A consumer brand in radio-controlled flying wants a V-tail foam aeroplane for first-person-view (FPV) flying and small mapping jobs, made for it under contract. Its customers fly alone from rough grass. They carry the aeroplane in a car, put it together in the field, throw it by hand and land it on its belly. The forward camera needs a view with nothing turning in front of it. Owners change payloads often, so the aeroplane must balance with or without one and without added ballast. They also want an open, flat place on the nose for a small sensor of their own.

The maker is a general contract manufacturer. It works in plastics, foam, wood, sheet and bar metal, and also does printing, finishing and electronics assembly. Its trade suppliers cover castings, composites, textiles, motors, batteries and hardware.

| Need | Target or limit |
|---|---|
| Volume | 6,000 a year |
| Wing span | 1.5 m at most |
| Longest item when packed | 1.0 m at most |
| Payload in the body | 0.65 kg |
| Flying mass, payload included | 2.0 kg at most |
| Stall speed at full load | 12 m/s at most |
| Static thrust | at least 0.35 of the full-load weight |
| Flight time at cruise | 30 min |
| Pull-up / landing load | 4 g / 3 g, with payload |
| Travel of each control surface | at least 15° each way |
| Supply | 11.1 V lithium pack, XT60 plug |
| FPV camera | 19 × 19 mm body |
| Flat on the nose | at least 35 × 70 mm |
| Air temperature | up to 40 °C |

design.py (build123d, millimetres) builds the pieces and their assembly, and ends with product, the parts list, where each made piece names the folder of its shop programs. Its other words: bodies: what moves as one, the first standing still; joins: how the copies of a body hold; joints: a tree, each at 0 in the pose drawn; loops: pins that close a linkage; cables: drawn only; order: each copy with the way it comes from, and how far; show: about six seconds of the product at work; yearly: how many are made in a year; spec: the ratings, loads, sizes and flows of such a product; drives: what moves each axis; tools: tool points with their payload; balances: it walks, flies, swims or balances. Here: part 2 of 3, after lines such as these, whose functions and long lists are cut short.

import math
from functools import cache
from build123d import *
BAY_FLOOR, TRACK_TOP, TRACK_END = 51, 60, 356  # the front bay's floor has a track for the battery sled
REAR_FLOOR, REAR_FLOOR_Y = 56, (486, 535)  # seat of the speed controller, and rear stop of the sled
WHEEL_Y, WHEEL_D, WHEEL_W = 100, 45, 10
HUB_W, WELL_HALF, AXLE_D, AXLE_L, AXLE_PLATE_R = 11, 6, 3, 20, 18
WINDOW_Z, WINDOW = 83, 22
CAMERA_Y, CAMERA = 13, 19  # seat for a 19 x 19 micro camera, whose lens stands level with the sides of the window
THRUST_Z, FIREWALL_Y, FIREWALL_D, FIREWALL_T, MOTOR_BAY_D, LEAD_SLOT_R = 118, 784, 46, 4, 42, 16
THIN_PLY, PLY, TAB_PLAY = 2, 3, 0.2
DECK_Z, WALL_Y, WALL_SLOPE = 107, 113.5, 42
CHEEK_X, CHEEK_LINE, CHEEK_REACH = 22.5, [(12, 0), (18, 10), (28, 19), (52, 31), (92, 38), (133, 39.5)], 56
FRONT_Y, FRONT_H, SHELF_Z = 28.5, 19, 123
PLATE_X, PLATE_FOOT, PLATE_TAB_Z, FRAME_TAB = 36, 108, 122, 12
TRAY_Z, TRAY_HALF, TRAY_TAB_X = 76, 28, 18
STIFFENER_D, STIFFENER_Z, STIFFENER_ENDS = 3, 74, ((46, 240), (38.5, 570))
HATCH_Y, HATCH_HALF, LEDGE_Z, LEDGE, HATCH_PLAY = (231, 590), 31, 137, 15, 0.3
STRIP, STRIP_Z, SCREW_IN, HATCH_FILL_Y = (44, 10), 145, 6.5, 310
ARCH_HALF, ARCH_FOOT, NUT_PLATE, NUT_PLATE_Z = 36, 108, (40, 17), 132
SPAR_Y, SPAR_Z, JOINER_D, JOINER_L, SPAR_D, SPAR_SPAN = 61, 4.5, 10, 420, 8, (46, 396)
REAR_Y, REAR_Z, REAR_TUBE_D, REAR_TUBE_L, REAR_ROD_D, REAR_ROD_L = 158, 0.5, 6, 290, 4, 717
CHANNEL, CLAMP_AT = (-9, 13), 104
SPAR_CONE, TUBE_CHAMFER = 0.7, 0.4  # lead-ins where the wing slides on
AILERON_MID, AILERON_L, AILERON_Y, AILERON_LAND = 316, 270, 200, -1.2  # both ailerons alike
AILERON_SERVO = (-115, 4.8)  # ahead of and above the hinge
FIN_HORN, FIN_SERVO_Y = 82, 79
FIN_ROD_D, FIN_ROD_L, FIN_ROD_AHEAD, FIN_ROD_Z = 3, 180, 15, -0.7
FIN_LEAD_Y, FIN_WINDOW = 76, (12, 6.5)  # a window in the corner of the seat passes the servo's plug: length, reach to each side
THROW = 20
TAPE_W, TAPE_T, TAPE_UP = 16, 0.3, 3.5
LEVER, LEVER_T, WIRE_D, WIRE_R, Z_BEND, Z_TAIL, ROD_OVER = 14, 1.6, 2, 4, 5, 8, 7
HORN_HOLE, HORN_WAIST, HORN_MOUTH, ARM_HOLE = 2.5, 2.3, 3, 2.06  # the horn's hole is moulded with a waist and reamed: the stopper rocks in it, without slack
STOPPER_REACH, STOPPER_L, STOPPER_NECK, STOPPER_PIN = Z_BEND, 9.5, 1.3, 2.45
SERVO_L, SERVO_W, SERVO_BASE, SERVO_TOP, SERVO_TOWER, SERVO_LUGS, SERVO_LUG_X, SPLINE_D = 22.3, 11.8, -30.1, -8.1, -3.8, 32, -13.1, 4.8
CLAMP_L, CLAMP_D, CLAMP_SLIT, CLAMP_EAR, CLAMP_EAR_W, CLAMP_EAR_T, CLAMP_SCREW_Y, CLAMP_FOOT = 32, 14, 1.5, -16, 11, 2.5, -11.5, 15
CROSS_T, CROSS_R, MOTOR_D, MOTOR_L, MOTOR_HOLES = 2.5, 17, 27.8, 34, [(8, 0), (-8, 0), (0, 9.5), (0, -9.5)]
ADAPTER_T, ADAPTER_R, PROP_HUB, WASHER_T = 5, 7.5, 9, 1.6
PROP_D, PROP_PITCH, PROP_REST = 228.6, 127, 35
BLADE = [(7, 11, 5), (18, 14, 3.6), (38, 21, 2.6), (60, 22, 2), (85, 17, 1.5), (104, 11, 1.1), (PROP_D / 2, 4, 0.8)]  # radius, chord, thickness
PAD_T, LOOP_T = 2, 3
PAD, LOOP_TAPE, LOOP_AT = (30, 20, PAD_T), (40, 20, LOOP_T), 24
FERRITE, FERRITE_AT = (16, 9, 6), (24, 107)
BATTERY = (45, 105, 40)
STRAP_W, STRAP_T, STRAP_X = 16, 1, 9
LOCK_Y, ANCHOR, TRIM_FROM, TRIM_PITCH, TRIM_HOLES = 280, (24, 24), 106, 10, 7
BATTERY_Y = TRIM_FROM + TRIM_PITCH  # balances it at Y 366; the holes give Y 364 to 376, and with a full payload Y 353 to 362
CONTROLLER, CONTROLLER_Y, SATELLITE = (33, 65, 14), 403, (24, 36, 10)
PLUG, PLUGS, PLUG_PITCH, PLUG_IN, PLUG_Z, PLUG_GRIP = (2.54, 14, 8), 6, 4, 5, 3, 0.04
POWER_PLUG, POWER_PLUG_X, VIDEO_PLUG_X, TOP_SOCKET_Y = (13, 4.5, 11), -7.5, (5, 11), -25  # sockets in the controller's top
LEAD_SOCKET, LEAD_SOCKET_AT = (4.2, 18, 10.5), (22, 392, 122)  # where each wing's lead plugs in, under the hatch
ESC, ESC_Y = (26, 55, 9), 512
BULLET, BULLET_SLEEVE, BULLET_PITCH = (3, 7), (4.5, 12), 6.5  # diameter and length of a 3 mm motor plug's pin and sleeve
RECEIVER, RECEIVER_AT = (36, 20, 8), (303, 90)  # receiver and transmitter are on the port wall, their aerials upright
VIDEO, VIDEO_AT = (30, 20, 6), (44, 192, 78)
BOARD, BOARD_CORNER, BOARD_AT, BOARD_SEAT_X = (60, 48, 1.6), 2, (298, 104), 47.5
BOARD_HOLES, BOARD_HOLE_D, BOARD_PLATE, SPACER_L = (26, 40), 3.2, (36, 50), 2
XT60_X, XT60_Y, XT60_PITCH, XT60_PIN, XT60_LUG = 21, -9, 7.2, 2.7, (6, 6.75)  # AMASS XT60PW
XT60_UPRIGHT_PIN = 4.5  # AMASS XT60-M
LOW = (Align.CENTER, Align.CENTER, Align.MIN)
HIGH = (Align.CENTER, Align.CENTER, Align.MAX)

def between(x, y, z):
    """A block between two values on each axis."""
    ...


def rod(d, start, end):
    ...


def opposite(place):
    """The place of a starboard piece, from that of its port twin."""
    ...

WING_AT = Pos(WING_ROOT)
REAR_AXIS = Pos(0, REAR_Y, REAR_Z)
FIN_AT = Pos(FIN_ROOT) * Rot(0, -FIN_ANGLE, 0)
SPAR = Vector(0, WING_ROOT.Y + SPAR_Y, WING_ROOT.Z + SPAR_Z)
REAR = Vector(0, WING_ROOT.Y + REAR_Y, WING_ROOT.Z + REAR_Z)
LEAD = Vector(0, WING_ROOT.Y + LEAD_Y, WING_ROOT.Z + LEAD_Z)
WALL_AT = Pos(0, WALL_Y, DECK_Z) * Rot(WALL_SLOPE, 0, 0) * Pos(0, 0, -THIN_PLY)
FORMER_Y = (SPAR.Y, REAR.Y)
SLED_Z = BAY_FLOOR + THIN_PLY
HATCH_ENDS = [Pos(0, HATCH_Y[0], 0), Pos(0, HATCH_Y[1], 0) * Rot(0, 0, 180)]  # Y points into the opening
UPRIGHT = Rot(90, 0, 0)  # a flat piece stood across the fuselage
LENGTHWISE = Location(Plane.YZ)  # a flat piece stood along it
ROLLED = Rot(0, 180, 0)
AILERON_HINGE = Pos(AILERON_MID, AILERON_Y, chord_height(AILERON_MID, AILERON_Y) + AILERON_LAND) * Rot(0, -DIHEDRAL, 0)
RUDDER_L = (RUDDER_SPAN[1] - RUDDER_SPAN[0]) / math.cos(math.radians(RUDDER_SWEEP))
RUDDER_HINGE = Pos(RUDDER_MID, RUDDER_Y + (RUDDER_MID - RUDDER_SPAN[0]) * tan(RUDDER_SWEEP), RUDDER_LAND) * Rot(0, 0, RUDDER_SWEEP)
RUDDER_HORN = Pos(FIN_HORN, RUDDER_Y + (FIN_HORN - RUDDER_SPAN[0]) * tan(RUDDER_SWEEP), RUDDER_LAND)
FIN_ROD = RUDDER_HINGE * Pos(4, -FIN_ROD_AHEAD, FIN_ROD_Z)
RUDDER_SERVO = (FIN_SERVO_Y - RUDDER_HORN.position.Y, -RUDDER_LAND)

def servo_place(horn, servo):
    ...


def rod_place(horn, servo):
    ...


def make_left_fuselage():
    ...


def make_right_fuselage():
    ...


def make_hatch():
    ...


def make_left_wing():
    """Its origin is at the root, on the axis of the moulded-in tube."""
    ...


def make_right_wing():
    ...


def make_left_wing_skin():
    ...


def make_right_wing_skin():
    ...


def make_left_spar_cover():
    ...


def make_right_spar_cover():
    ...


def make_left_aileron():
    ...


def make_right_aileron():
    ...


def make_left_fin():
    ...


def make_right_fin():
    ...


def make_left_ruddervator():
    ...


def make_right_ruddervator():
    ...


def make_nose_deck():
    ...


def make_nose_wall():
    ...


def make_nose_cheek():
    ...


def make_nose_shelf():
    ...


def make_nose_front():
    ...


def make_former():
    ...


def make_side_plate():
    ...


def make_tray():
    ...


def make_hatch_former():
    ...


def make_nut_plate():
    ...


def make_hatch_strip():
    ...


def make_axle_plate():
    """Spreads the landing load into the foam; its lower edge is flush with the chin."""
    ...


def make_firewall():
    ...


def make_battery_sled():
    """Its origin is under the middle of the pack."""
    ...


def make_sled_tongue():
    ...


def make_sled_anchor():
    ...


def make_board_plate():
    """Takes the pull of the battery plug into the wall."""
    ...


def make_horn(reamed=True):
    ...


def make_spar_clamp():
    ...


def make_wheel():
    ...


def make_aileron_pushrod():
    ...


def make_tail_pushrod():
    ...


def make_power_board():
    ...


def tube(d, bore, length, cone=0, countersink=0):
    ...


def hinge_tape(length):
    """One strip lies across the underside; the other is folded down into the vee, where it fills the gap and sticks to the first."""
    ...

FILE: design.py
def make_battery_strap():
    """Round the pack, down through the sled's slots and across beneath it."""
    with BuildPart() as strap:
        with BuildSketch(Plane.XZ):
            for grow, mode in ((STRAP_T, Mode.ADD), (0, Mode.SUBTRACT)):
                with Locations((0, THIN_PLY + LOOP_T + BATTERY[2] / 2)):
                    Rectangle(BATTERY[0] + 2 * grow, BATTERY[2] + 2 * grow, mode=mode)
                with Locations((0, -grow)):
                    Rectangle(2 * STRAP_X - STRAP_T + 2 * grow, BATTERY[2] / 2, align=(Align.CENTER, Align.MIN), mode=mode)
        extrude(amount=STRAP_W / 2, both=True)
    return strap.part


def make_sled_screw():
    """DIN 464 M3 x 6."""
    with BuildPart() as part:
        Cylinder(1.5, 6, align=HIGH)
        Cylinder(3, 5, align=LOW)
        with Locations((0, 0, 5)):
            Cylinder(6, 2.5, align=LOW)
    return part.part


def block(size, corner=0):
    with BuildPart() as part:
        Box(*size, align=LOW)
        if corner:
            fillet(part.edges().filter_by(Axis.Z), corner)
    return part.part


def screw(d, length, head_d, head_h, key):
    with BuildPart() as part:
        Cylinder(d / 2, length, align=HIGH)
        Cylinder(head_d / 2, head_h, align=LOW)
        with BuildSketch(Plane.XY.offset(head_h)):
            RegularPolygon(key / 2, 6, major_radius=False)
        extrude(amount=-head_h / 2, mode=Mode.SUBTRACT)
    return part.part


def pan_screw(d, length, head_d, head_h):
    with BuildPart() as part:
        Cylinder(head_d / 2, head_h, align=LOW)
        fillet(part.edges().sort_by(Axis.Z)[-1], head_h / 2)
        Cylinder(d / 2, length, align=HIGH)
        with Locations([Pos(0, 0, head_h) * Rot(0, 0, a) for a in (0, 90)]):
            Box(d, d / 5, head_h, mode=Mode.SUBTRACT)
    return part.part


def make_motor_screw():
    with BuildPart() as part:
        Cone(1.5, 3.36, 1.86, align=HIGH)
        Cylinder(1.5, 6, align=HIGH)
    return part.part


def make_set_screw():
    with BuildPart() as part:
        Cylinder(1.5, 3, align=HIGH)
        with BuildSketch():
            RegularPolygon(0.75, 6, major_radius=False)
        extrude(amount=-1.2, mode=Mode.SUBTRACT)
    return part.part


def nut(d, across, height):
    with BuildPart() as part:
        with BuildSketch():
            RegularPolygon(across / 2, 6, major_radius=False)
            Circle(d / 2, mode=Mode.SUBTRACT)
        extrude(amount=height)
    return part.part


def make_propeller_nut():
    with BuildPart() as part:
        add(nut(6, 10, 5.2))
        Cylinder(4.5, 7, align=LOW)
        Cylinder(3, 7, align=LOW, mode=Mode.SUBTRACT)
    return part.part


def make_propeller_washer():
    with BuildPart() as part:
        Cylinder(6, WASHER_T, align=LOW)
        Cylinder(3.2, WASHER_T, align=LOW, mode=Mode.SUBTRACT)
    return part.part


def make_axle():
    with BuildPart() as axle:
        Cylinder(AXLE_D / 2, AXLE_L, align=LOW)
        chamfer(axle.edges().filter_by(GeomType.CIRCLE), 0.3)
    return axle.part


def make_blind_nut():
    with BuildPart() as part:
        Cylinder(3.8, 0.8, align=HIGH)
        Cylinder(1.97, 2.8, align=LOW)
        Cylinder(1.5, 8, mode=Mode.SUBTRACT)
    return part.part


def make_servo_case():
    """Its origin is on the output axis, in the plane of the arm."""
    middle = (SERVO_L - SERVO_W) / 2
    with BuildPart() as case:
        add(between((SERVO_BASE, SERVO_TOP), (-SERVO_W / 2, SERVO_L - SERVO_W / 2), (-SERVO_W / 2, SERVO_W / 2)))
        fillet(case.edges().filter_by(Axis.X), 1)
        add(between((SERVO_LUG_X - 1, SERVO_LUG_X + 1), (middle - SERVO_LUGS / 2, middle + SERVO_LUGS / 2), (-SERVO_W / 2, SERVO_W / 2)))
        with BuildSketch(Plane.YZ.offset(SERVO_TOP)):
            Circle(SERVO_W / 2 - 0.2)
            with Locations((6.2, 0)):
                Circle(2.8)
        extrude(amount=SERVO_TOWER - SERVO_TOP)
        with BuildSketch(Plane.YZ.offset(SERVO_LUG_X)):
            with Locations([(middle + way * (SERVO_LUGS / 2 - 2.2), 0) for way in (1, -1)]):
                Circle(1)
        extrude(amount=1, both=True, mode=Mode.SUBTRACT)
        add(rod(SPLINE_D + 0.1, (SERVO_TOWER - 4, 0, 0), (0, 0, 0)), mode=Mode.SUBTRACT)
    return case.part


def spline_section():
    """The 20-tooth servo spline."""
    with BuildSketch(Plane.YZ) as section:
        Polygon(*(Vector(SPLINE_D / 2 - 0.25 * (k % 2), 0).rotate(Axis.Z, 9 * k) for k in range(40)), align=None)
    return section.sketch


def make_servo_output():
    with BuildPart() as output:
        extrude(spline_section(), amount=SERVO_TOWER + 0.3)
        add(between((-0.4, 1), (-3, 3), (-3, 3)), mode=Mode.SUBTRACT)
        add(rod(SPLINE_D, (SERVO_TOWER - 3.95, 0, 0), (SERVO_TOWER + 0.3, 0, 0)))
        add(rod(2, (-5, 0, 0), (0, 0, 0)), mode=Mode.SUBTRACT)
    return output.part


def make_servo_arm():
    with BuildPart() as arm:
        with BuildSketch(Plane.YZ):
            Circle(3.5)
            Polygon((-3.2, 0), (-2.5, -LEVER), (2.5, -LEVER), (3.2, 0), align=None)
            with Locations((0, -LEVER)):
                Circle(2.5)
                Circle(ARM_HOLE / 2, mode=Mode.SUBTRACT)
            with Locations([(0, -LEVER + 3.5 * k) for k in (1, 2)]):
                Circle(0.6, mode=Mode.SUBTRACT)
        extrude(amount=LEVER_T / 2, both=True)
        add(rod(7, (SERVO_TOWER + 0.5, 0, 0), (0, 0, 0)))
        extrude(spline_section().moved(Pos(-0.4, 0, 0)), amount=SERVO_TOWER, mode=Mode.SUBTRACT)
        add(rod(2.2, (-1, 0, 0), (1, 0, 0)), mode=Mode.SUBTRACT)
    return arm.part


def make_stopper():
    """Its origin is in the plane of the horn."""
    with BuildPart() as stopper:
        add(rod(6, (STOPPER_NECK, 0, 0), (STOPPER_L, 0, 0)))
        add(rod(STOPPER_PIN, (-STOPPER_NECK, 0, 0), (STOPPER_NECK, 0, 0)))
        add(rod(2, (-STOPPER_NECK - 2.5, 0, 0), (0, 0, 0)))
        add(rod(WIRE_D + 0.05, (STOPPER_REACH, -4, 0), (STOPPER_REACH, 4, 0)), mode=Mode.SUBTRACT)
        add(rod(3, (STOPPER_REACH, 0, 0), (STOPPER_L, 0, 0)), mode=Mode.SUBTRACT)
    return stopper.part


def make_cross_mount():
    with BuildPart() as cross:
        with BuildSketch():
            Circle(13.3)
            for angle in (45, -45):
                SlotCenterToCenter(2 * CROSS_R, 7, rotation=angle)
            Circle(3.6, mode=Mode.SUBTRACT)
            with PolarLocations(CROSS_R, 4, 45):
                Circle(1.6, mode=Mode.SUBTRACT)
        extrude(amount=CROSS_T)
        with Locations([Pos(x, y, 0) * ROLLED for x, y in MOTOR_HOLES]):
            CounterSinkHole(1.6, 3.36, CROSS_T, 90)
    return cross.part


def make_motor_stator():
    with BuildPart() as stator:
        Cylinder(MOTOR_D / 2, 6, align=LOW)
        chamfer(stator.edges().sort_by(Axis.Z)[0], 1)
        Cylinder(4, 9, align=LOW)
        with BuildSketch(Plane.XY.offset(9)):  # twelve wound teeth
            Circle(11)
            with PolarLocations(9.5, 12):
                Rectangle(5, 1.2, mode=Mode.SUBTRACT)
        extrude(amount=MOTOR_L - 14.5)
        Cylinder(1.62, MOTOR_L, align=LOW, mode=Mode.SUBTRACT)
        with Locations(MOTOR_HOLES):
            Cylinder(1.5, 5, align=LOW, mode=Mode.SUBTRACT)
    return stator.part


def make_motor_rotor():
    cap = MOTOR_L - 4.5
    with BuildPart() as rotor:
        with BuildSketch(Plane.XZ):  # shaft with its circlip, end cap and magnet bell
            Polygon((0, -2), (1.58, -2), (1.58, -0.9), (3, -0.9), (3, -0.1), (1.58, -0.1), (1.58, cap - 0.9), (4, cap - 0.9), (4, cap), (11.3, cap), (11.3, 7),
                    (MOTOR_D / 2, 7), (MOTOR_D / 2, MOTOR_L - 2.5), (MOTOR_D / 2 - 2.5, MOTOR_L), (3, MOTOR_L), (3, MOTOR_L + 1.5), (0, MOTOR_L + 1.5), align=None)
        revolve(axis=Axis.Z)
        with Locations((0, 0, MOTOR_L)):
            with PolarLocations(ADAPTER_R, 3):
                Cylinder(1.25, 4.5, align=HIGH, mode=Mode.SUBTRACT)
            with PolarLocations(ADAPTER_R + 1, 3, 60):
                Cylinder(2.5, 4.5, align=HIGH, mode=Mode.SUBTRACT)
    return rotor.part


def make_propeller_adapter():
    with BuildPart() as adapter:
        with BuildSketch():  # takes a thin 19 spanner, behind the tail cone, while the nut is tightened
            RegularPolygon(9.5, 6, major_radius=False)
        extrude(amount=ADAPTER_T)
        Cylinder(3, 25, align=LOW)
        Cylinder(3.02, 1.7, align=LOW, mode=Mode.SUBTRACT)
        with Locations((0, 0, ADAPTER_T)):
            with PolarLocations(ADAPTER_R, 3):
                CounterBoreHole(1.35, 2.4, 3)
    return adapter.part


def make_propeller():
    sections = []
    for r, chord, thickness in BLADE:
        pitch = min(math.degrees(math.atan(PROP_PITCH / (2 * math.pi * r))), 20 + r)
        sections.append(Wire.make_ellipse(chord / 2, thickness / 2, Plane(Pos(r, 0, PROP_HUB / 2) * Rot(-pitch, 0, 0) * LENGTHWISE)))
    with BuildPart() as propeller:
        Cylinder(10, PROP_HUB, align=LOW)
        with PolarLocations(0, 2):
            add(Solid.make_loft(sections))
        Cylinder(3.03, PROP_HUB, align=LOW, mode=Mode.SUBTRACT)
    return propeller.part


def make_camera():
    with BuildPart() as camera:
        Box(CAMERA, CAMERA, CAMERA, align=(Align.CENTER, Align.MIN, Align.CENTER))
        fillet(camera.edges().filter_by(Axis.Y), 1.5)
        add([rod(12, (0, -4, 0), (0, 0, 0)), rod(14, (0, -9, 0), (0, -4, 0))])
        add(rod(9, (0, -9, 0), (0, -8, 0)), mode=Mode.SUBTRACT)
    return camera.part


def make_flight_controller():
    with BuildPart() as controller:
        add(block(CONTROLLER, 3))
        with Locations((0, CONTROLLER[1] / 2, PLUG_Z)):  # a row of three-pin servo sockets
            with GridLocations(PLUG_PITCH, 0, PLUGS, 1):
                Box(PLUG[0] - PLUG_GRIP, 2 * PLUG_IN, PLUG[2], align=LOW, mode=Mode.SUBTRACT)
        with Locations((0, TOP_SOCKET_Y, CONTROLLER[2])):  # power and video sockets
            with Locations((POWER_PLUG_X, 0)):
                Box(POWER_PLUG[0], POWER_PLUG[1] - PLUG_GRIP, 2 * PLUG_IN, mode=Mode.SUBTRACT)
            with Locations([(x, 0) for x in VIDEO_PLUG_X]):
                Box(PLUG[0] - PLUG_GRIP, PLUG[2], 2 * PLUG_IN, mode=Mode.SUBTRACT)
    return controller.part


def make_lead_socket():
    """Its origin is in the middle of its mouth, which faces +Y."""
    with BuildPart() as socket:
        Box(*LEAD_SOCKET, align=(Align.CENTER, Align.MAX, Align.CENTER))
        Box(PLUG[0] - PLUG_GRIP, 2 * PLUG_IN, PLUG[2], mode=Mode.SUBTRACT)
    return socket.part


def make_speed_controller():
    with BuildPart() as esc:
        add(block(ESC, 3))
        fillet(esc.faces().sort_by(Axis.Z)[-1].edges(), 2)
        add([rod(8, (x, -ESC[1] / 2 - 9, 4.5), (x, -ESC[1] / 2 + 2, 4.5)) for x in (-4.2, 4.2)])  # input capacitors
        add([rod(BULLET[0] - PLUG_GRIP, (k * BULLET_PITCH, ESC[1] / 2 - BULLET[1] - 0.5, ESC[2] / 2), (k * BULLET_PITCH, ESC[1] / 2, ESC[2] / 2)) for k in (-1, 0, 1)],
            mode=Mode.SUBTRACT)  # phase sockets
    return esc.part


def make_bullet_plug():
    with BuildPart() as plug:
        add([rod(BULLET[0], (0, -BULLET[1], 0), (0, 0, 0)), rod(BULLET_SLEEVE[0], (0, 0, 0), (0, BULLET_SLEEVE[1], 0))])
    return plug.part


def make_radio_receiver():
    with BuildPart() as receiver:
        add(block(RECEIVER, 2))
        add(rod(1.5, (12, -RECEIVER[1] / 2 - 30, 6), (12, 0, 6)))  # quarter-wave aerial
    return receiver.part


def make_video_transmitter():
    with BuildPart() as video:
        add(block(VIDEO, 1))
        add([rod(1.8, (0, -VIDEO[1] / 2 - 20, 3), (0, 0, 3)), rod(5, (0, -VIDEO[1] / 2 - 36, 3), (0, -VIDEO[1] / 2 - 20, 3))])  # sleeve dipole
    return video.part


def make_xt60_socket():
    """A female XT60, with its origin between the pins, on the board; its tongue faces +X."""
    with BuildPart() as socket:
        add([between((-2, 9), (-7.75, 7.75), (0, 8.2)), between((9, 16), (-6.75, 6.75), (1, 7.2))])
        with GridLocations(0, XT60_PITCH, 1, 2):
            Cylinder(XT60_PIN / 2 - 0.1, 3, align=HIGH)
    return socket.part


def make_battery_socket():
    """An upright male XT60, with its origin between the pins, on the board."""
    with BuildPart() as socket:
        Box(8.2, 15.5, 15.5, align=LOW)
        add(between((-3.1, 3.1), (PLUG_GRIP / 2 - 6.75, 6.75 - PLUG_GRIP / 2), (8.5, 16)), mode=Mode.SUBTRACT)
        with GridLocations(0, XT60_PITCH, 1, 2):
            Cylinder(XT60_UPRIGHT_PIN / 2 - 0.1, 3, align=HIGH)
    return socket.part


def make_battery_plug():
    with BuildPart() as plug:
        add([between((9.5, 16.5), (-6.75, 6.75), (1, 7.2)), between((16.5, 25), (-7.75, 7.75), (0, 8.2))])
    return plug.part


def make_xt60_plug():
    with BuildPart() as plug:
        add(between((9, 25), (-7.75, 7.75), (0, 8.2)))
        add(between((8, 16), (PLUG_GRIP / 2 - 6.75, 6.75 - PLUG_GRIP / 2), (1, 7.2)), mode=Mode.SUBTRACT)
    return plug.part


# ======== Places of the moving parts and the equipment
TO_X = Rot(0, 90, 0)  # a screw's head toward +X
MOTOR_MOUNT = Pos(0, FIREWALL_Y + FIREWALL_T, THRUST_Z) * Rot(-90, 0, 0) * Rot(0, 0, 45)
MOTOR = MOTOR_MOUNT * Pos(0, 0, CROSS_T)
ADAPTER = MOTOR * Pos(0, 0, MOTOR_L) * Rot(0, 0, -45 - PROP_REST)
CROSS_HOLES = [MOTOR_MOUNT * Rot(0, 0, 45 + 90 * k) * Pos(CROSS_R, 0, 0) for k in range(4)]
CLAMP = WING_AT * Pos(CLAMP_AT, SPAR_Y, SPAR_Z)
CLAMP_FACE = CLAMP_SLIT / 2 + CLAMP_EAR_T
BOARD_SEAT = Location(Plane((-BOARD_SEAT_X, *BOARD_AT), x_dir=(0, 1, 0), z_dir=(1, 0, 0)))
BOARD_POSTS = [BOARD_SEAT * at for at in GridLocations(*BOARD_HOLES, 2, 2).local_locations]
POWER = BOARD_SEAT * Pos(0, 0, PLY + SPACER_L)
BATTERY_SOCKET, MOTOR_SOCKET = (POWER * Pos(way * XT60_X, XT60_Y, BOARD[2]) for way in (-1, 1))
XT60S = [BATTERY_SOCKET * Pos(4.1, 0, -1) * Rot(0, -90, 0), MOTOR_SOCKET]  # the battery's plug stands out into the open bay
SLED_AT = Pos(0, BATTERY_Y, SLED_Z)
CONTROLLER_AT = Pos(0, CONTROLLER_Y, TRAY_Z + PAD_T)
PLUG_AT = [CONTROLLER_AT * Pos((k - (PLUGS - 1) / 2) * PLUG_PITCH, (CONTROLLER[1] + PLUG[1]) / 2 - PLUG_IN, PLUG_Z) for k in range(PLUGS)]
TOP_SOCKETS = CONTROLLER_AT * Pos(0, TOP_SOCKET_Y, CONTROLLER[2])
LEAD_SOCKETS = [Pos(way * LEAD_SOCKET_AT[0], *LEAD_SOCKET_AT[1:]) * Rot(0, 0, way * 90) for way in (1, -1)]
PLUG_AT += [at * Pos(0, PLUG[1] / 2 - PLUG_IN, -PLUG[2] / 2) for at in (*(TOP_SOCKETS * Pos(x, 0, 0) * UPRIGHT for x in VIDEO_PLUG_X), *LEAD_SOCKETS)]
RECEIVER_SEAT, VIDEO_SEAT = (Location(Plane(at, x_dir=(0, 1, 0), z_dir=(-1, 0, 0))) for at in ((BOARD_SEAT_X, *RECEIVER_AT), VIDEO_AT))
FERRITES = [Vector(FERRITE_AT[0], FORMER_Y[0] - (PLY + FERRITE[2]) / 2, FERRITE_AT[1]),
            *(Vector(way * FERRITE_AT[0], FORMER_Y[1] + (PLY + FERRITE[2]) / 2, FERRITE_AT[1]) for way in (1, -1))]
ESC_Z, ESC_FRONT, ESC_REAR = REAR_FLOOR + PAD_T + ESC[2] / 2, ESC_Y - ESC[1] / 2, ESC_Y + ESC[1] / 2
STIFFENER_RUN = Vector(*STIFFENER_ENDS[1]) - Vector(*STIFFENER_ENDS[0])
STIFFENER = Location(Plane(Vector(*STIFFENER_ENDS[0], STIFFENER_Z) + STIFFENER_RUN / 2, x_dir=STIFFENER_RUN, z_dir=(0, 0, 1)))

# The four controls, in the order left aileron, right aileron, left ruddervator, right ruddervator
LINKAGES = [(WING_AT * AILERON_HINGE, AILERON_SERVO), (FIN_AT * RUDDER_HORN, RUDDER_SERVO)]


def pair(place, turned=Location()):
    """A port place and its starboard twin, where the same piece is turned over if it has to be."""
    return [place, opposite(place) * turned]


HINGES = [*pair(WING_AT * AILERON_HINGE), *pair(FIN_AT * RUDDER_HINGE)]
HORNS = [place for horn, _ in LINKAGES for place in pair(horn)]
SERVOS = [place for horn, servo in LINKAGES for place in pair(servo_place(horn, servo), Rot(0, 0, 180))]  # X outboard, arm toward -Z
CASES = [place for horn, servo in LINKAGES for place in pair(servo_place(horn, servo), ROLLED)]
RODS = [place for horn, servo in LINKAGES for place in pair(rod_place(horn, servo), ROLLED)]
STOPPERS = [place for horn, servo in LINKAGES for place in pair(rod_place(horn, servo) * Pos(0, math.hypot(*servo), 0), ROLLED)]

if __name__ == "__main__":
    former, side_plate, hatch_former, nut_plate, strip, cheek = make_former(), make_side_plate(), make_hatch_former(), make_nut_plate(), make_hatch_strip(), make_nose_cheek()
    axle_plate, bullet, mount_screw = make_axle_plate(), make_bullet_plug(), screw(3, 8, 5.5, 3, 2.5)
    horn, clamp, aileron_rod, tail_rod = make_horn(), make_spar_clamp(), make_aileron_pushrod(), make_tail_pushrod()
    case, output, arm, stopper, set_screw = make_servo_case(), make_servo_output(), make_servo_arm(), make_stopper(), make_set_screw()
    blind_nut, motor_screw, lead_socket, servo_plug = make_blind_nut(), make_motor_screw(), make_lead_socket(), block(PLUG)
    clamp_screw, adapter_screw, arm_screw, hatch_screw = screw(3, 10, 5.5, 3, 2.5), screw(2.5, 6, 4.5, 2.5, 2), pan_screw(2, 5, 4, 1.6), pan_screw(3, 20, 5.6, 2.4)
    m2_nut, m3_nut = nut(2, 4, 1.6), nut(3, 5.5, 2.4)
    spar, rear_tube = tube(SPAR_D - 0.05, 6, SPAR_SPAN[1] - SPAR_SPAN[0], SPAR_CONE), tube(REAR_TUBE_D, REAR_ROD_D + 0.1, REAR_TUBE_L, 0, TUBE_CHAMFER)
    stiffener, fin_rod = tube(STIFFENER_D, 0, round(STIFFENER_RUN.length)), tube(FIN_ROD_D, 0, FIN_ROD_L)
    aileron_tape, tail_tape = hinge_tape(AILERON_L - 2), hinge_tape(round(RUDDER_L) - 8)
    loop_tape, pad, ferrite, spacer = block(LOOP_TAPE), block(PAD), tube(*FERRITE), tube(6, BOARD_HOLE_D, SPACER_L)
    board_screw = pan_screw(3, 8, 5.6, 2.4)
    assembly = Compound(children=[
        make_right_fuselage(),  # Right fuselage-1
        make_left_fuselage(),  # Left fuselage-1
        make_hatch(),  # Hatch-1
        WING_AT * REAR_AXIS * make_left_wing(),  # Left wing-1
        opposite(WING_AT) * REAR_AXIS * make_right_wing(),  # Right wing-1
        WING_AT * make_left_wing_skin(),  # Left wing skin-1
        opposite(WING_AT) * make_right_wing_skin(),  # Right wing skin-1
        WING_AT * make_left_spar_cover(),  # Left spar cover-1
        opposite(WING_AT) * make_right_spar_cover(),  # Right spar cover-1
        FIN_AT * make_left_fin(),  # Left fin-1
        opposite(FIN_AT) * make_right_fin(),  # Right fin-1
        HINGES[0] * make_left_aileron(),  # Left aileron-1
        HINGES[1] * make_right_aileron(),  # Right aileron-1
        HINGES[2] * make_left_ruddervator(),  # Left ruddervator-1
        HINGES[3] * make_right_ruddervator(),  # Right ruddervator-1
        *[at * aileron_tape for at in HINGES[:2]],  # Aileron hinge
        *[at * tail_tape for at in HINGES[2:]],  # Tail hinge
        Pos(0, 0, DECK_Z - THIN_PLY) * make_nose_deck(),  # Nose deck-1
        WALL_AT * make_nose_wall(),  # Nose wall-1
        *[Pos(way * (CHEEK_X + THIN_PLY / 2), 0, DECK_Z) * LENGTHWISE * cheek for way in (1, -1)],  # Nose cheek
        Pos(0, 0, SHELF_Z - THIN_PLY) * make_nose_shelf(),  # Nose shelf-1
        Pos(0, FRONT_Y + THIN_PLY / 2, DECK_Z) * UPRIGHT * make_nose_front(),  # Nose front-1
        *[Pos(0, y, 0) * UPRIGHT * former for y in FORMER_Y],  # Former
        *[Pos(way * (PLATE_X + PLY / 2), 0, 0) * LENGTHWISE * side_plate for way in (1, -1)],  # Side plate
        Pos(0, sum(FORMER_Y) / 2, TRAY_Z - PLY) * make_tray(),  # Tray-1
        *[end * Pos(0, LEDGE + PLY / 2, 0) * UPRIGHT * hatch_former for end in HATCH_ENDS],  # Hatch former
        *[end * Pos(0, 0, NUT_PLATE_Z - PLY) * nut_plate for end in HATCH_ENDS],  # Nut plate
        *[end * Pos(0, SCREW_IN, STRIP_Z) * strip for end in HATCH_ENDS],  # Hatch strip
        *[end * Pos(0, SCREW_IN, STRIP_Z + THIN_PLY) * hatch_screw for end in HATCH_ENDS],  # Hatch screw
        *[end * Pos(0, SCREW_IN, NUT_PLATE_Z - PLY) * blind_nut for end in HATCH_ENDS],  # Blind nut
        *[at * Pos(0, 0, -FIREWALL_T) * blind_nut for at in CROSS_HOLES],  # Blind nut
        *[at * blind_nut for at in (*BOARD_POSTS, Pos(0, LOCK_Y, BAY_FLOOR - PLY))],  # Blind nut
        Pos(0, FIREWALL_Y + FIREWALL_T / 2, THRUST_Z) * UPRIGHT * make_firewall(),  # Firewall-1
        *[at * stiffener for at in pair(STIFFENER)],  # Stiffener
        Pos(SPAR) * tube(JOINER_D, SPAR_D, JOINER_L, TUBE_CHAMFER, TUBE_CHAMFER),  # Wing joiner-1
        Pos(REAR) * tube(REAR_ROD_D, 0, REAR_ROD_L, SPAR_CONE),  # Rear rod-1
        *[at * spar for at in pair(WING_AT * Pos(sum(SPAR_SPAN) / 2, SPAR_Y, SPAR_Z))],  # Wing spar
        *[at * rear_tube for at in pair(WING_AT * Pos(REAR_TUBE_L / 2, REAR_Y, REAR_Z))],  # Rear tube
        *[at * fin_rod for at in pair(FIN_AT * FIN_ROD)],  # Fin rod
        *[at * clamp for at in pair(CLAMP)],  # Spar clamp
        *[at * Pos(0, CLAMP_SCREW_Y, -CLAMP_FACE) * ROLLED * clamp_screw for at in pair(CLAMP)],  # Clamp screw
        *[at * Pos(0, CLAMP_SCREW_Y, CLAMP_FACE) * m3_nut for at in pair(CLAMP)],  # Clamp nut
        *[at * case for at in CASES],  # Servo
        *[at * output for at in SERVOS],  # Servo output
        *[at * arm for at in SERVOS],  # Servo arm
        *[at * Pos(LEVER_T / 2, 0, 0) * TO_X * arm_screw for at in SERVOS],  # Arm screw
        *[at * aileron_rod for at in RODS[:2]],  # Aileron pushrod
        *[at * tail_rod for at in RODS[2:]],  # Tail pushrod
        *[at * horn for at in HORNS],  # Horn
        *[at * stopper for at in STOPPERS],  # Stopper
        *[at * Pos(STOPPER_REACH + WIRE_D / 2 + 3, 0, 0) * TO_X * set_screw for at in STOPPERS],  # Stopper screw
        *[at * Pos(-STOPPER_NECK - 1.6, 0, 0) * TO_X * m2_nut for at in STOPPERS],  # Stopper nut
        *[Pos(way * (WELL_HALF + PLY / 2), 0, 0) * LENGTHWISE * axle_plate for way in (1, -1)],  # Axle plate
        Pos(0, WHEEL_Y, WHEEL_D / 2) * make_wheel(),  # Wheel-1
        Pos(-AXLE_L / 2, WHEEL_Y, WHEEL_D / 2) * TO_X * make_axle(),  # Axle-1
        MOTOR_MOUNT * make_cross_mount(),  # Cross mount-1
        *[at * Pos(0, 0, CROSS_T) * mount_screw for at in CROSS_HOLES],  # Mount screw
        *[MOTOR_MOUNT * Pos(x, y, 0) * ROLLED * motor_screw for x, y in MOTOR_HOLES],  # Motor screw
        MOTOR * make_motor_stator(),  # Motor stator-1
        ADAPTER * Pos(0, 0, -MOTOR_L) * make_motor_rotor(),  # Motor rotor-1
        ADAPTER * make_propeller_adapter(),  # Propeller adapter-1
        *[ADAPTER * Rot(0, 0, 120 * k) * Pos(ADAPTER_R, 0, ADAPTER_T - 3) * adapter_screw for k in range(3)],  # Adapter screw
        ADAPTER * Pos(0, 0, ADAPTER_T) * make_propeller(),  # Propeller-1
        ADAPTER * Pos(0, 0, ADAPTER_T + PROP_HUB) * make_propeller_washer(),  # Propeller washer-1

        ADAPTER * Pos(0, 0, ADAPTER_T + PROP_HUB + WASHER_T) * make_propeller_nut(),  # Propeller nut-1
        SLED_AT * make_battery_sled(),  # Battery sled-1
        SLED_AT * Pos(0, 0, -THIN_PLY) * make_sled_tongue(),  # Sled tongue-1
        Pos(0, LOCK_Y, BAY_FLOOR - PLY) * make_sled_anchor(),  # Sled anchor-1
        Pos(0, LOCK_Y, SLED_Z) * make_sled_screw(),  # Sled screw-1
        *[SLED_AT * Pos(0, way * LOOP_AT, THIN_PLY) * loop_tape for way in (1, -1)],  # Battery tape
        SLED_AT * Pos(0, 0, THIN_PLY + LOOP_T) * block(BATTERY, 3),  # Battery-1
        SLED_AT * make_battery_strap(),  # Battery strap-1
        *[at * pad for at in (VIDEO_SEAT, Pos(0, CONTROLLER_Y, TRAY_Z) * Rot(0, 0, 90), Pos(0, ESC_Y, REAR_FLOOR) * Rot(0, 0, 90), RECEIVER_SEAT)],  # Mounting pad
        BOARD_SEAT * make_board_plate(),  # Board plate-1
        *[at * Pos(0, 0, PLY + SPACER_L / 2) * TO_X * spacer for at in BOARD_POSTS],  # Board spacer
        *[at * Pos(0, 0, PLY + SPACER_L + BOARD[2]) * board_screw for at in BOARD_POSTS],  # Board screw
        POWER * make_power_board(),  # Power board-1
        BATTERY_SOCKET * make_battery_socket(),  # Battery socket-1
        MOTOR_SOCKET * make_xt60_socket(),  # XT60 socket-1
        XT60S[0] * make_battery_plug(),  # Battery plug-1
        XT60S[1] * make_xt60_plug(),  # XT60 plug-1
        CONTROLLER_AT * make_flight_controller(),  # Flight controller-1
        *[at * servo_plug for at in PLUG_AT],  # Servo plug
        TOP_SOCKETS * Pos(POWER_PLUG_X, 0, -PLUG_IN) * block(POWER_PLUG),  # Power plug-1
        *[at * lead_socket for at in LEAD_SOCKETS],  # Lead socket
        CONTROLLER_AT * Pos(0, 0, CONTROLLER[2]) * block(SATELLITE, 4),  # Satellite receiver-1
        RECEIVER_SEAT * Pos(0, 0, PAD_T) * make_radio_receiver(),  # Radio receiver-1
        Pos(0, ESC_Y, REAR_FLOOR + PAD_T) * make_speed_controller(),  # Speed controller-1
        *[Pos(k * BULLET_PITCH, ESC_REAR, ESC_Z) * bullet for k in (-1, 0, 1)],  # Motor plug
        *[Pos(at) * Rot(0, 0, 90) * ferrite for at in FERRITES],  # Ferrite ring
        Pos(0, CAMERA_Y, WINDOW_Z) * make_camera(),  # Camera-1
        VIDEO_SEAT * Pos(0, 0, PAD_T) * make_video_transmitter(),  # Video transmitter-1
    ])


# ======== The product
def spot(place, x=0, y=0, z=0):
    return [round(v, 3) for v in (place * Pos(x, y, z)).position]


def way(place, x=0, y=0, z=0):
    return [round(v, 5) for v in (place * Pos(x, y, z)).position - place.position]


def copies(name, *numbers):
    return [f"{name}-{n}" for n in numbers]


def made(folder, material, finish):
    return {"folder": folder, "material": material, "finish": finish}


def bought(name, material, finish, grams, **more):
    return {"bought": name, "material": material, "finish": finish, "grams": grams, **more}


def thread(male, d, pitch, start, end):
    return {"male": male, "d": d, "pitch": pitch, "from": list(start), "to": list(end)}


def put(names, direction=None, travel=None, **more):
    step = {"put": names if isinstance(names, list) else [names], **more}
    return {**step, "from": list(direction), "travel": travel} if direction else step


def lead(d, finish, *points):
    """A cable on the airframe that runs smoothly through its points."""
    points = [Vector(*p) for p in points]
    runs = [(b - a).normalized() for a, b in zip(points, points[1:])]
    headings = [runs[0], *((a + b).normalized() for a, b in zip(runs, runs[1:])), runs[-1]]
    return {"d": d, "finish": finish, "through": [["airframe", [round(v, 1) for v in p], [round(v, 3) for v in h]] for p, h in zip(points, headings)]}


PORT, STARBOARD, AFT, FORE, UP, DOWN = (1, 0, 0), (-1, 0, 0), (0, 1, 0), (0, -1, 0), (0, 0, 1), (0, 0, -1)
CONTROLS = [  # joint, surface, what carries it, hinge tape, pushrod
    ("left aileron", "Left aileron-1", "Left wing-1", "Aileron hinge-1", "Aileron pushrod-1"),
    ("right aileron", "Right aileron-1", "Right wing-1", "Aileron hinge-2", "Aileron pushrod-2"),
    ("left ruddervator", "Left ruddervator-1", "Left fin-1", "Tail hinge-1", "Tail pushrod-1"),
    ("right ruddervator", "Right ruddervator-1", "Right fin-1", "Tail hinge-2", "Tail pushrod-2"),
]
SIDES = [(1, "Left", PORT), (2, "Right", STARBOARD)]
HALVES = ["Left fuselage-1", "Right fuselage-1"]
FOAM = ["Right fuselage", "Left fuselage", "Hatch", "Left wing", "Right wing", "Left wing skin", "Right wing skin", "Left spar cover", "Right spar cover",
        "Left fin", "Right fin", "Left aileron", "Right aileron", "Left ruddervator", "Right ruddervator"]
PAINTED_PLY = ["Nose deck", "Nose wall", "Nose cheek", "Nose shelf", "Nose front", "Hatch strip"]
BARE_PLY = ["Former", "Side plate", "Tray", "Hatch former", "Nut plate", "Axle plate", "Firewall", "Battery sled", "Sled tongue", "Sled anchor", "Board plate"]
SERVO = "metal-geared micro servo 12 g, 4.8-6 V, 0.18 N m, 320:1"
OUTRUNNER = "brushless outrunner motor 2216, 1100 Kv, 11.1 V 220 W (20 A, 24 A for 30 s)"

pieces = {
    **{name: made(name.lower().replace(" ", "_"), "foam", "white plastic") for name in FOAM},
    **{name: made(name.lower().replace(" ", "_"), "plywood", "white paint") for name in PAINTED_PLY},
    **{name: made(name.lower().replace(" ", "_"), "plywood", "plywood") for name in BARE_PLY},
    "Horn": made("horn", "PA6", "white plastic"),
    "Spar clamp": made("spar_clamp", "PA6", "black plastic"),
    "Wheel": made("wheel", "ABS", "light grey plastic"),
    "Aileron pushrod": made("aileron_pushrod", "stainless spring steel 301", "stainless steel"),
    "Tail pushrod": made("tail_pushrod", "stainless spring steel 301", "stainless steel"),
    "Power board": made("power_board", "FR4", "green plastic"),
    "Aileron hinge": bought(f"woven hinge tape, two strips {TAPE_T} thick, {AILERON_L - 2} long", "fabric", "white plastic", 1.5, flexible=True),
    "Tail hinge": bought(f"woven hinge tape, two strips {TAPE_T} thick, {round(RUDDER_L) - 8} long", "fabric", "white plastic", 1, flexible=True),
    "Wing joiner": bought(f"roll-wrapped carbon tube 10 x 8 x {JOINER_L}, ends chamfered and countersunk", "carbon fibre", "black plastic", 18),
    "Wing spar": bought("carbon tube 8 x 6 x 350, ground to telescope, ends coned", "carbon fibre", "black plastic", 11.5),
    "Rear tube": bought(f"carbon tube 6 x 4.1 x {REAR_TUBE_L}, ends countersunk", "carbon fibre", "black plastic", 6.5),
    "Rear rod": bought(f"carbon rod 4 x {REAR_ROD_L}, ends coned", "carbon fibre", "black plastic", 13.5),
    "Stiffener": bought("carbon rod 3 x 330", "carbon fibre", "black plastic", 3.5),
    "Fin rod": bought(f"carbon rod 3 x {FIN_ROD_L}", "carbon fibre", "black plastic", 2),
    "Axle": {"bought": f"ISO2338 {AXLE_D}x{AXLE_L}"},
    "Hatch screw": {"bought": "ISO7045 M3x20", "finish": "blackened steel"},
    "Board screw": {"bought": "ISO7045 M3x8"},
    "Board spacer": bought("nylon spacer 6 x 3.2 x 2", "PA6", "white plastic", 0.05),
    "Sled screw": bought("knurled thumb screw DIN 464 M3x6", "steel", "zinc steel", 3.5, threads=[thread(True, 3, 0.5, (0, 0, -6), (0, 0, 0))]),
    "Clamp screw": {"bought": "ISO4762 M3x10"},
    "Clamp nut": {"bought": "ISO4032 M3"},
    "Mount screw": {"bought": "ISO4762 M3x8"},
    "Motor screw": {"bought": "ISO10642 M3x6"},
    "Adapter screw": {"bought": "ISO4762 M2.5x6"},
    "Arm screw": {"bought": "ISO7045 M2x5"},
    "Stopper screw": {"bought": "ISO4026 M3x3"},
    "Stopper nut": {"bought": "ISO4032 M2"},
    "Propeller washer": {"bought": "ISO7089 M6"},
    "Propeller nut": {"bought": "ISO7040 M6"},
    "Blind nut": bought("blind nut M3", "steel", "zinc steel", 0.4, threads=[thread(False, 3, 0.5, (0, 0, -0.8), (0, 0, 2.8))]),
    "Stopper": bought("pushrod linkage stopper for 2 wire", "brass", "brass", 1.4,
                      threads=[thread(False, 3, 0.5, (STOPPER_L, 0, 0), (STOPPER_REACH, 0, 0)), thread(True, 2, 0.4, (-STOPPER_NECK, 0, 0), (-STOPPER_NECK - 2.5, 0, 0))]),
    "Servo": bought(SERVO, "ABS", "black plastic", 11),
    "Servo output": bought(SERVO, "brass", "brass", 0.8, threads=[thread(False, 2, 0.4, (-0.4, 0, 0), (-5, 0, 0))]),
    "Servo arm": bought("servo arm, 20-tooth spline, 14 mm, outer hole for 2 wire", "PA6", "black plastic", 0.25),
    "Motor stator": bought(OUTRUNNER, "aluminium", "dark grey paint", 44, threads=[thread(False, 3, 0.5, (x, y, 0), (x, y, 5)) for x, y in MOTOR_HOLES]),
    "Motor rotor": bought(OUTRUNNER, "steel", "dark grey paint", 28,
                          threads=[thread(False, 2.5, 0.45, *(spot(Rot(0, 0, 120 * k), ADAPTER_R, 0, z) for z in (MOTOR_L, MOTOR_L - 4.5))) for k in range(3)]),
    "Cross mount": bought("motor cross mount 16/19, holes 34", "aluminium", "aluminium", 3.5),
    "Propeller adapter": bought("bolt-on propeller adapter M6, hexagon flange 19", "aluminium", "aluminium", 5.5, threads=[thread(True, 6, 1, (0, 0, 25), (0, 0, 12))]),
    "Propeller": bought("pusher propeller 9 x 5", "PA6-GF30", "#2b2b2e plastic", 11),
    "Battery": bought("lithium-polymer pack 3S 11.1 V 6000 mAh 10C with balance lead", "PVC", "#27408b plastic", 375),
    "Battery tape": bought("self-adhesive hook-and-loop tape 20 x 40, mated pair", "fabric", "black plastic", 0.6),
    "Battery strap": bought("hook-and-loop battery strap 16 x 220", "fabric", "black plastic", 3, flexible=True),
    "Mounting pad": bought("double-sided foam mounting pad 30 x 20 x 2", "foam", "dark grey plastic", 0.3),
    "Battery socket": bought("XT60-M upright board connector, male, 60 A", "PA6", "yellow plastic", 3.5),
    "XT60 socket": bought("XT60PW-F board connector, female, 60 A", "PA6", "yellow plastic", 3.5),
    "Battery plug": bought("XT60 cable plug, female, 60 A", "PA6", "yellow plastic", 3.5),
    "XT60 plug": bought("XT60 cable plug, male, 60 A", "PA6", "yellow plastic", 3.5),
    "Servo plug": bought("keyed three-pin servo plug 2.54", "PA6", "black plastic", 0.4),
    "Lead socket": bought("servo extension lead's keyed three-pin socket 2.54", "PA6", "black plastic", 0.7),
    "Power plug": bought("keyed six-pin plug 2.0, 3 A a pin", "PA6", "white plastic", 0.4),
    "Motor plug": bought("sleeved bullet plug 3 mm, 40 A", "brass", "black plastic", 0.6),
    "Ferrite ring": bought("ferrite ring 16 x 9 x 6", "ferrite", "blue paint", 4),
    "Flight controller": bought("flight controller with gyros, accelerometers, barometer and video overlay, 5 V 1 W", "ABS", "black plastic", 21),
    "Satellite receiver": bought("self-adhesive GPS receiver with compass, 5 V 0.3 W", "ABS", "dark grey plastic", 13),
    "Radio receiver": bought("2.4 GHz radio receiver, 5 V 0.4 W", "ABS", "black plastic", 9),
    "Speed controller": bought("brushless speed controller 40 A, 2-4 cells, with brake, low-voltage and thermal cut-off", "PVC", "black plastic", 36),
    "Camera": bought("FPV camera 19 x 19, 5 V 0.6 W", "ABS", "light grey plastic", 9),
    "Video transmitter": bought("5.8 GHz video transmitter 200 mW with dipole, 5 V 1.5 W", "aluminium", "light grey paint", 8),
}

bodies = {"airframe": ["Right fuselage-1"], "wheel": ["Wheel-1"],
          "propeller": ["Motor rotor-1", "Propeller adapter-1", *copies("Adapter screw", 1, 2, 3), "Propeller-1", "Propeller washer-1", "Propeller nut-1"]}
joints = [{"name": "propeller", "type": "hinge", "on": "airframe", "moves": "propeller", "at": spot(MOTOR, z=10), "axis": list(AFT)},
          {"name": "wheel", "type": "hinge", "on": "airframe", "moves": "wheel", "at": [0, WHEEL_Y, WHEEL_D / 2], "axis": list(PORT)}]
# Direct drive: at full throttle the 9 x 5 takes 0.155 N m and 19 A at 10200 rpm, inside the motor's lasting 20 A, and gives 9.4 N of thrust.
# The motor then loses 35 W to air from the nose, through 350 mm2 of firewall slots. All screws on it go in with medium thread locker.
# The blades reach below the keel, so it is thrown by hand, and the motor is braked before it lands.
drives = [{"joint": "propeller", "by": ["Motor stator-1", "Motor rotor-1"], "rated": 0.16, "peak": 0.2, "speed": 61200}]
loops, linkage_groups = [], []

joins = [[*HALVES, "glue"]]
joins += [[name, half, "glue"] for half in HALVES for name in ["Nose deck-1", "Nose wall-1", "Firewall-1", "Camera-1", "Mounting pad-3", "Sled anchor-1",
                                                               *copies("Former", 1, 2), *copies("Hatch former", 1, 2), *copies("Nut plate", 1, 2)]]
joins += [[f"Nose cheek-{n}", name, "glue"] for n in (1, 2) for name in ("Nose deck-1", "Nose wall-1", "Nose shelf-1", "Nose front-1")]
joins += [[f"Former-{n}", name, "glue"] for n in (1, 2) for name in ("Tray-1", "Side plate-1", "Side plate-2")]
joins += [[f"Blind nut-{n}", name, "glue"] for name, numbers in (("Firewall-1", (3, 4, 5, 6)), ("Board plate-1", (7, 8, 9, 10)), ("Sled anchor-1", (11,)))
          for n in numbers]  # prongs bite the plywood as well
joins += [[name, "Flight controller-1", "press"] for name in [*copies("Servo plug", *range(1, 9)), "Power plug-1"]]
joins += [[f"Servo plug-{n + 8}", f"Lead socket-{n}", "press"] for n in (1, 2)]
joins += [[f"Motor plug-{n}", "Speed controller-1", "press"] for n in (1, 2, 3)]
for plug, socket in (("Battery plug-1", "Battery socket-1"), ("XT60 plug-1", "XT60 socket-1")):
    joins += [[plug, socket, "press"], [socket, "Power board-1", "solder"]]
# One half of each tape is stuck to the sled and the other to the battery; hooks and loops join the two, not glue
joins += [[f"Battery tape-{n}", name, "glue"] for n in (1, 2) for name in ("Battery sled-1", "Battery-1")]
joins.append(["Battery strap-1", "Battery-1", "tie"])
joins += [[a, b, "glue"] for a, b in [
    ("Nose front-1", "Nose deck-1"), ("Nose front-1", "Nose shelf-1"),
    ("Ferrite ring-1", "Former-1"), ("Ferrite ring-2", "Former-2"), ("Ferrite ring-3", "Former-2"),
    ("Battery sled-1", "Sled tongue-1"), ("Board plate-1", "Right fuselage-1"), ("Mounting pad-1", "Left fuselage-1"), ("Mounting pad-1", "Video transmitter-1"),
    ("Mounting pad-2", "Tray-1"), ("Mounting pad-2", "Flight controller-1"), ("Satellite receiver-1", "Flight controller-1"),
    ("Mounting pad-3", "Speed controller-1"), ("Mounting pad-4", "Left fuselage-1"), ("Mounting pad-4", "Radio receiver-1")]]
for n, side, _ in SIDES:
    half, wing = f"{side} fuselage-1", f"{side} wing-1"
    joins += [[a, b, "glue"] for a, b in [
        (f"Side plate-{n}", half), (f"Stiffener-{n}", half), (f"{side} fin-1", half), (f"Fin rod-{n}", f"{side} fin-1"), (f"Wing spar-{n}", wing),
        (f"Spar clamp-{n}", wing), (f"{side} spar cover-1", wing), (f"{side} wing skin-1", wing), (f"Lead socket-{n}", f"Side plate-{n}"),
        (f"Nut plate-{n}", f"Hatch former-{n}"), (f"Blind nut-{n}", f"Nut plate-{n}"), (f"Hatch strip-{n}", "Hatch-1"),
        (f"Axle plate-{n}", half), (f"Axle plate-{n}", "Axle-1")]]
    joins += [[wing, f"Rear tube-{n}", "overmould"], [f"Spar clamp-{n}", "Wing joiner-1", "clamp"]]

for k, (name, surface, carrier, tape, wire) in enumerate(CONTROLS):
    n, hinge, servo = k + 1, HINGES[k], SERVOS[k]
    outboard, inboard = way(servo, x=1), way(servo, x=-1)
    bodies[name] = [surface, f"Horn-{n}"]
    bodies[f"{name} servo"] = [f"Servo output-{n}", f"Servo arm-{n}", f"Arm screw-{n}"]
    bodies[f"{name} rod"] = [wire, f"Stopper-{n}", f"Stopper screw-{n}", f"Stopper nut-{n}"]
    joins += [[tape, carrier, "glue"], [tape, surface, "glue"], [f"Horn-{n}", surface, "glue"], [f"Servo-{n}", carrier, "glue"]]
    joins.append([f"Stopper nut-{n}", f"Stopper-{n}", "glue"])  # thread locker: the stopper swivels under its nut
    kind = "hinge" if k < 2 else "ball"
    joints += [{"name": name, "type": "hinge", "on": "airframe", "moves": name, "at": spot(hinge, z=-TAPE_T / 2), "axis": way(hinge, x=1),
                "range": [-THROW, THROW], "flexes": tape},
               {"name": f"{name} servo", "type": "hinge", "on": "airframe", "moves": f"{name} servo", "at": spot(servo, x=SERVO_TOWER - 2), "axis": outboard},
               {"name": f"{name} rod", "type": kind, "on": f"{name} servo", "moves": f"{name} rod", "at": spot(RODS[k]), "axis": outboard}]
    loops.append({"between": [f"{name} rod", name], "at": spot(STOPPERS[k]), "axis": outboard, **({"type": "ball"} if kind == "ball" else {})})
    # Arm and horn are equally long, so the surface gets the servo's own torque and speed, within 6% at the swept tail.
    drives.append({"joint": name, "by": [f"Servo-{n}", f"Servo output-{n}"], "rated": 0.09, "peak": 0.18, "speed": 500})
    linkage_groups.append({"group": f"{name} linkage", "steps": [
        put(wire), put(f"Servo arm-{n}", along=wire), put([f"Servo-{n}", f"Servo output-{n}"], inboard, 10), put(f"Arm screw-{n}", outboard, 10),
        put(f"Stopper-{n}", way(RODS[k], y=1), 15), put(f"Stopper screw-{n}", outboard, 8), put(f"Horn-{n}", inboard, 10), put(f"Stopper nut-{n}", inboard, 8)]})


def fit_control(k):
    name, surface, _, tape, _ = CONTROLS[k]
    below = way(HINGES[k], z=-1)
    return [put(tape, AFT, 70), put(surface, AFT, 60), put(f"@{name} linkage", below, 35)]


BATTERY_WELL = HATCH_Y[0] + LEDGE + PLY + 2 + BATTERY[1] / 2  # where it is lowered in
SLED_DRAWN = [0, BATTERY_WELL - BATTERY_Y, 0]
SLED_PARTS = ["Battery sled-1", "Sled tongue-1", *copies("Battery tape", 1, 2), "Battery strap-1"]
order = [
    *linkage_groups,
    {"group": "centre frame", "steps": [
        put("Tray-1"), put("Former-1", FORE, 10), put("Former-2", AFT, 10), put("Side plate-1", PORT, 10), put("Side plate-2", STARBOARD, 10),
        put("Lead socket-1", PORT, 25), put("Lead socket-2", STARBOARD, 25), put("Ferrite ring-1", FORE, 10), put(copies("Ferrite ring", 2, 3), AFT, 10)]},
    *[{"group": f"hatch arch {n}", "steps": [put(f"Nut plate-{n}"), put(f"Blind nut-{n}", DOWN, 8), put(f"Hatch former-{n}", inward, 10)]} for n, inward in ((1, AFT), (2, FORE))],
    {"group": "firewall", "steps": [put("Firewall-1"), put(copies("Blind nut", 3, 4, 5, 6), FORE, 8)]},
    {"group": "power module", "steps": [
        put("Power board-1"), put(["Battery socket-1", "XT60 socket-1"], PORT, 10)]},
    {"group": "board plate", "steps": [put("Board plate-1"), put(copies("Blind nut", 7, 8, 9, 10), STARBOARD, 8)]},
    # The strap is threaded through the sled's slots here and left open, since nothing reaches under the sled once it is in its track
    {"group": "sled", "steps": [put("Sled tongue-1"), put("Battery sled-1", UP, 10), put(copies("Battery tape", 1, 2), UP, 10), put("Battery strap-1", in_place="threaded")]},
    {"group": "sled anchor", "steps": [put("Sled anchor-1"), put("Blind nut-11", DOWN, 8)]},
    {"group": "nose shelf", "steps": [put("Nose shelf-1"), put("Nose front-1", FORE, 10)]},
    {"group": "nose frame", "steps": [
        put("Nose deck-1"), put(copies("Nose cheek", 1, 2), UP, 15), put("@nose shelf", UP, 45),
        put("Nose wall-1", way(WALL_AT, z=-1), 10)]},
    {"group": "motor", "steps": [
        put(["Motor stator-1", "Motor rotor-1"]), put("Cross mount-1", FORE, 10), put(copies("Motor screw", 1, 2, 3, 4), FORE, 12),
        put("Propeller adapter-1", AFT, 10), put(copies("Adapter screw", 1, 2, 3), AFT, 30)]},
    {"group": "autopilot", "steps": [
        put("Flight controller-1"), put("Satellite receiver-1", UP, 10), put("Mounting pad-2", DOWN, 10)]},
    {"group": "hatch", "steps": [put("Hatch-1"), put(copies("Hatch strip", 1, 2), UP, 10)]},
    *[{"group": f"clamp {n}", "steps": [put(f"Spar clamp-{n}"), put(f"Clamp nut-{n}", UP, 8)]} for n in (1, 2)],
    *[{"group": f"{side.lower()} fin", "steps": [put(f"{side} fin-1"), put(f"Fin rod-{n}", way(HINGES[n + 1], z=-1), 15), *fit_control(n + 1)]} for n, side, _ in SIDES],
    *[{"group": f"{side.lower()} wing", "steps": [  # the rear tube is already in the wing as it leaves the mould
        put(f"{side} wing-1"), put(f"Rear tube-{n}", (-out[0], 0, 0), REAR_TUBE_L + 10), put(f"{side} wing skin-1", DOWN, 25), put(f"@clamp {n}", DOWN, 30),
        put(f"Wing spar-{n}", (-out[0], 0, 0), SPAR_SPAN[1] + 10), *fit_control(n - 1), put(f"{side} spar cover-1", DOWN, 25)]} for n, side, out in SIDES],
    # Each fin goes on while its half is open, so that its lead is fed through the window and laid forward in plain sight
    {"group": "port half", "steps": [
        put("Left fuselage-1"), put("Stiffener-1", STARBOARD, 60), put("Axle plate-1", STARBOARD, 20), put("@left fin", way(SERVOS[2], x=1), 40),
        put(copies("Mounting pad", 1, 4), STARBOARD, 60), put(["Video transmitter-1", "Radio receiver-1"], STARBOARD, 60)]},
    put("Right fuselage-1"), put("Stiffener-2", PORT, 60), put("@right fin", way(SERVOS[3], x=1), 40),
    put("@board plate", PORT, 60), put(copies("Board spacer", 1, 2, 3, 4), PORT, 60), put("@power module", PORT, 60), put(copies("Board screw", 1, 2, 3, 4), PORT, 60),
    put("@sled anchor", PORT, 30), put("@sled", PORT, 40), put("@centre frame", PORT, 60), put("@hatch arch 1", PORT, 50),
    put("@hatch arch 2", PORT, 50), put("@firewall", PORT, 40), put("Axle plate-2", PORT, 20), put("Axle-1", PORT, 20), put("Wheel-1", PORT, 25),
    put("@port half", PORT, 70), put("@nose frame", UP, 50), put("Camera-1", FORE, 50),
    put("@motor", AFT, 45), put(copies("Mount screw", 1, 2, 3, 4), AFT, 60),
    put("Mounting pad-3", UP, 110), put("Speed controller-1", UP, 110), put("@autopilot", UP, 110), put("XT60 plug-1", path=[[0, 9, 0], [20, 0, 0], [0, 0, 90]]),
    put(copies("Motor plug", 1, 2, 3), path=[[0, 9, 0], [0, 0, 110]]), put(copies("Servo plug", *range(1, PLUGS + 1)), path=[[0, 7, 0], [0, 0, 110]]),
    put([*copies("Servo plug", 7, 8), "Power plug-1"], UP, 95),
    put("Wing joiner-1", PORT, JOINER_L / 2 + 80), put("Rear rod-1", PORT, REAR_ROD_L / 2 + 80),
    # Each wing's plug is fed through the shoulder as the wing slides on, and its slack is drawn into the fuselage
    *[put(f"@{side.lower()} wing", out, REAR_TUBE_L + 10) for _, side, out in SIDES], put(copies("Clamp screw", 1, 2), DOWN, 25),
    *[put(f"Servo plug-{n + 8}", path=[[-7 * out[0], 0, 0], [0, 0, 65]]) for n, _, out in SIDES],
    # The propeller goes on before there is a battery
    put("Propeller-1", AFT, 30), put("Propeller washer-1", AFT, 20), put("Propeller nut-1", AFT, 20),
    # The sled is drawn aft; the pack is lowered straight onto its tapes, the strap is closed over it, and the two slide forward together
    put("Battery-1", path=[SLED_DRAWN, [0, 0, 135]], aside={name: SLED_DRAWN for name in SLED_PARTS}),
    put("Sled screw-1", UP, 110), put("Battery plug-1", path=[[12, 0, 0], [0, 0, 90]]),
    put("@hatch", UP, 45), put(copies("Hatch screw", 1, 2), UP, 25),
]


def ribbon(colours, *points):
    """Minus, plus and signal side by side."""
    return [lead(1, f"{colour} plastic", *(Vector(*p) + Vector(0.55, 0.55, 0.7) * (k - 1) for p in points)) for k, colour in enumerate(colours)]


def mirrored(points):
    return [(-x, y, z) for x, y, z in points]


def into_plug(k):
    """The last points of a lead that ends in a servo plug."""
    return [spot(PLUG_AT[k], 0, PLUG[1] / 2 + 4, PLUG[2] / 2), spot(PLUG_AT[k], 0, PLUG[1] / 2, PLUG[2] / 2)]


SERVO_CORES, SIGNAL_CORES, VIDEO_CORES = ("brown", "red", "orange"), ("black", "red", "white"), ("black", "red", "yellow")
LEAD_RUN = WING_AT * Pos(0, SPAR_Y + CHANNEL[1] - 2, SPAR_Z - 2)
AILERON_LEAD = [spot(SERVOS[0], SERVO_BASE + 5, -SERVO_W / 2), spot(SERVOS[0], SERVO_BASE + 4.5, -SERVO_W / 2 - 2),
                *(spot(LEAD_RUN, x) for x in (284, 276, 255, 200, 130, 80, 30, 6)), (58, LEAD.Y - 2, LEAD.Z + 1), (39, LEAD.Y, LEAD.Z), (33.5, LEAD.Y, 147),
                (33.5, LEAD.Y + 3, 135), (29, 402, 131), (24, 432, 124), (14, 440, 120), (6, 428, 120), (4, 402, 122)]  # with 110 of slack
EXTENSION_LEAD = [spot(LEAD_SOCKETS[0], y=-LEAD_SOCKET[1]), (44, 393, 119), (43.5, 400, 107), (31, 420, 94), (21, 448, 85), (16, 455, 85)]
TAIL_LEAD = [*(spot(FIN_AT, x, FIN_LEAD_Y, -0.5) for x in (FIN_HORN + SERVO_BASE + 0.8, 30, 6)), (17, 716, 126), (9, 712, 122), (8, 690, 116), (16, 620, 112),
             FERRITES[1] + (0, 18, 0), FERRITES[1], (23, 460, 105), (16, 456, 95)]
POLES = [("red", BOARD_AT[1] + XT60_Y + XT60_PITCH / 2, 0), ("black", BOARD_AT[1] + XT60_Y - XT60_PITCH / 2, 1)]
BATTERY_PLUG, MOTOR_PLUG = (spot(at, 25, 0, 4.1) for at in XT60S)
BATTERY_REAR = BATTERY_Y + BATTERY[1] / 2
PULL_Y = BATTERY_Y + STRAP_W / 2 + 3  # between the strap and the rear tape
PULL = [(19, PULL_Y, 56.5), (23.4, PULL_Y + 3, 57), (23.4, PULL_Y + 12, 61.5), (23.4, BATTERY_REAR, 62), (17, BATTERY_REAR + 35, 57), (13, 250, 55), (7, 263, 55)]

# Supply rails
#   11.1 V, 19 A, 24 A at most (40 A rated): battery, XT60, power board's shunts and 40 A fuse, XT60, speed controller; 12 AWG. The battery's XT60 is the isolator.
#   The speed controller cuts the motor at low voltage; the pack has no protection board, and is charged outside through its balance lead
#   5 V, 5 A: the power board's converter, on a 5 A fuse of its own ahead of the motor's, so that the controls outlive a motor fault;
#   by two cores a pole to the flight controller, which passes it to servos, receivers, camera and video transmitter.
# Loads and inputs
#   Motor: speed controller, three bullet plugs, phase leads through the firewall; position by back-EMF, electric brake; throttle by servo plug 3.
#   Aileron servos (1 A stalled, potentiometer inside): leads along the spar channels and through the shoulders to plugs 9 and 10, then extensions to plugs 6 and 1.
#   Ruddervator servos (the same): plugs 5 and 2, leads through the fin seats.
#   Radio receiver: plug 4; it arms the throttle and cuts it on loss of signal. There is no stop button.
#   Satellite receiver and compass: bus lead. Camera: plug 7, through the nose wall. Video transmitter, with its dipole upright behind the battery: plug 8.
#   Current and voltage: the power plug.
cables = [
    *(lead(3.5, f"{colour} rubber", (-4, BATTERY_REAR, z - 8), (-3, BATTERY_REAR + 16, z - 7), (10, 238, z), (14, 260, z), (4, BATTERY_PLUG[1] - 1, z),
           (BATTERY_PLUG[0] + 6, BATTERY_PLUG[1], z), (*BATTERY_PLUG[:2], z)) for colour, z, k in POLES),
    *(lead(3.5, f"{colour} rubber", (*MOTOR_PLUG[:2], z), (MOTOR_PLUG[0] + 1, 349, z + 1), (-24, 361, 110 - 7 * k), (-23.5, 371, 110 - 7 * k),
           (-28 - 4 * k, 392, 94), (-31 - 3.5 * k, 412, 76 - 2 * k), (-26 + 2 * k, 438, 67 - 4 * k), (-16 + 22 * k, 458, 64.5), (-14 + 23 * k, 470, 64.5),
           (-10.5 + 21 * k, 483, ESC_Z), (-10.5 + 21 * k, ESC_FRONT, ESC_Z)) for colour, z, k in POLES),
    *(lead(3.4, f"{colour} rubber", (k * BULLET_PITCH, ESC_REAR + BULLET_SLEEVE[1], ESC_Z), (k * BULLET_PITCH, ESC_REAR + 22, ESC_Z + 1.5), (3.6 * k - 2, 640, 80), (3 * k - 6, 735, 101 - 2 * k),
           *(spot(MOTOR_MOUNT * Rot(0, 0, 90 + 12.5 * k), r, 0, z) for r, z in ((LEAD_SLOT_R - 1, -12), (LEAD_SLOT_R, -4), (LEAD_SLOT_R, 2), (MOTOR_D / 2, 6.5))))
      for colour, k in (("red", -1), ("yellow", 0), ("black", 1))),
    *ribbon(SERVO_CORES, *AILERON_LEAD, *into_plug(8)),
    *ribbon(SERVO_CORES, *mirrored(AILERON_LEAD), *into_plug(9)),
    *ribbon(SERVO_CORES, *EXTENSION_LEAD, *into_plug(5)),
    *ribbon(SERVO_CORES, *mirrored(EXTENSION_LEAD), *into_plug(0)),
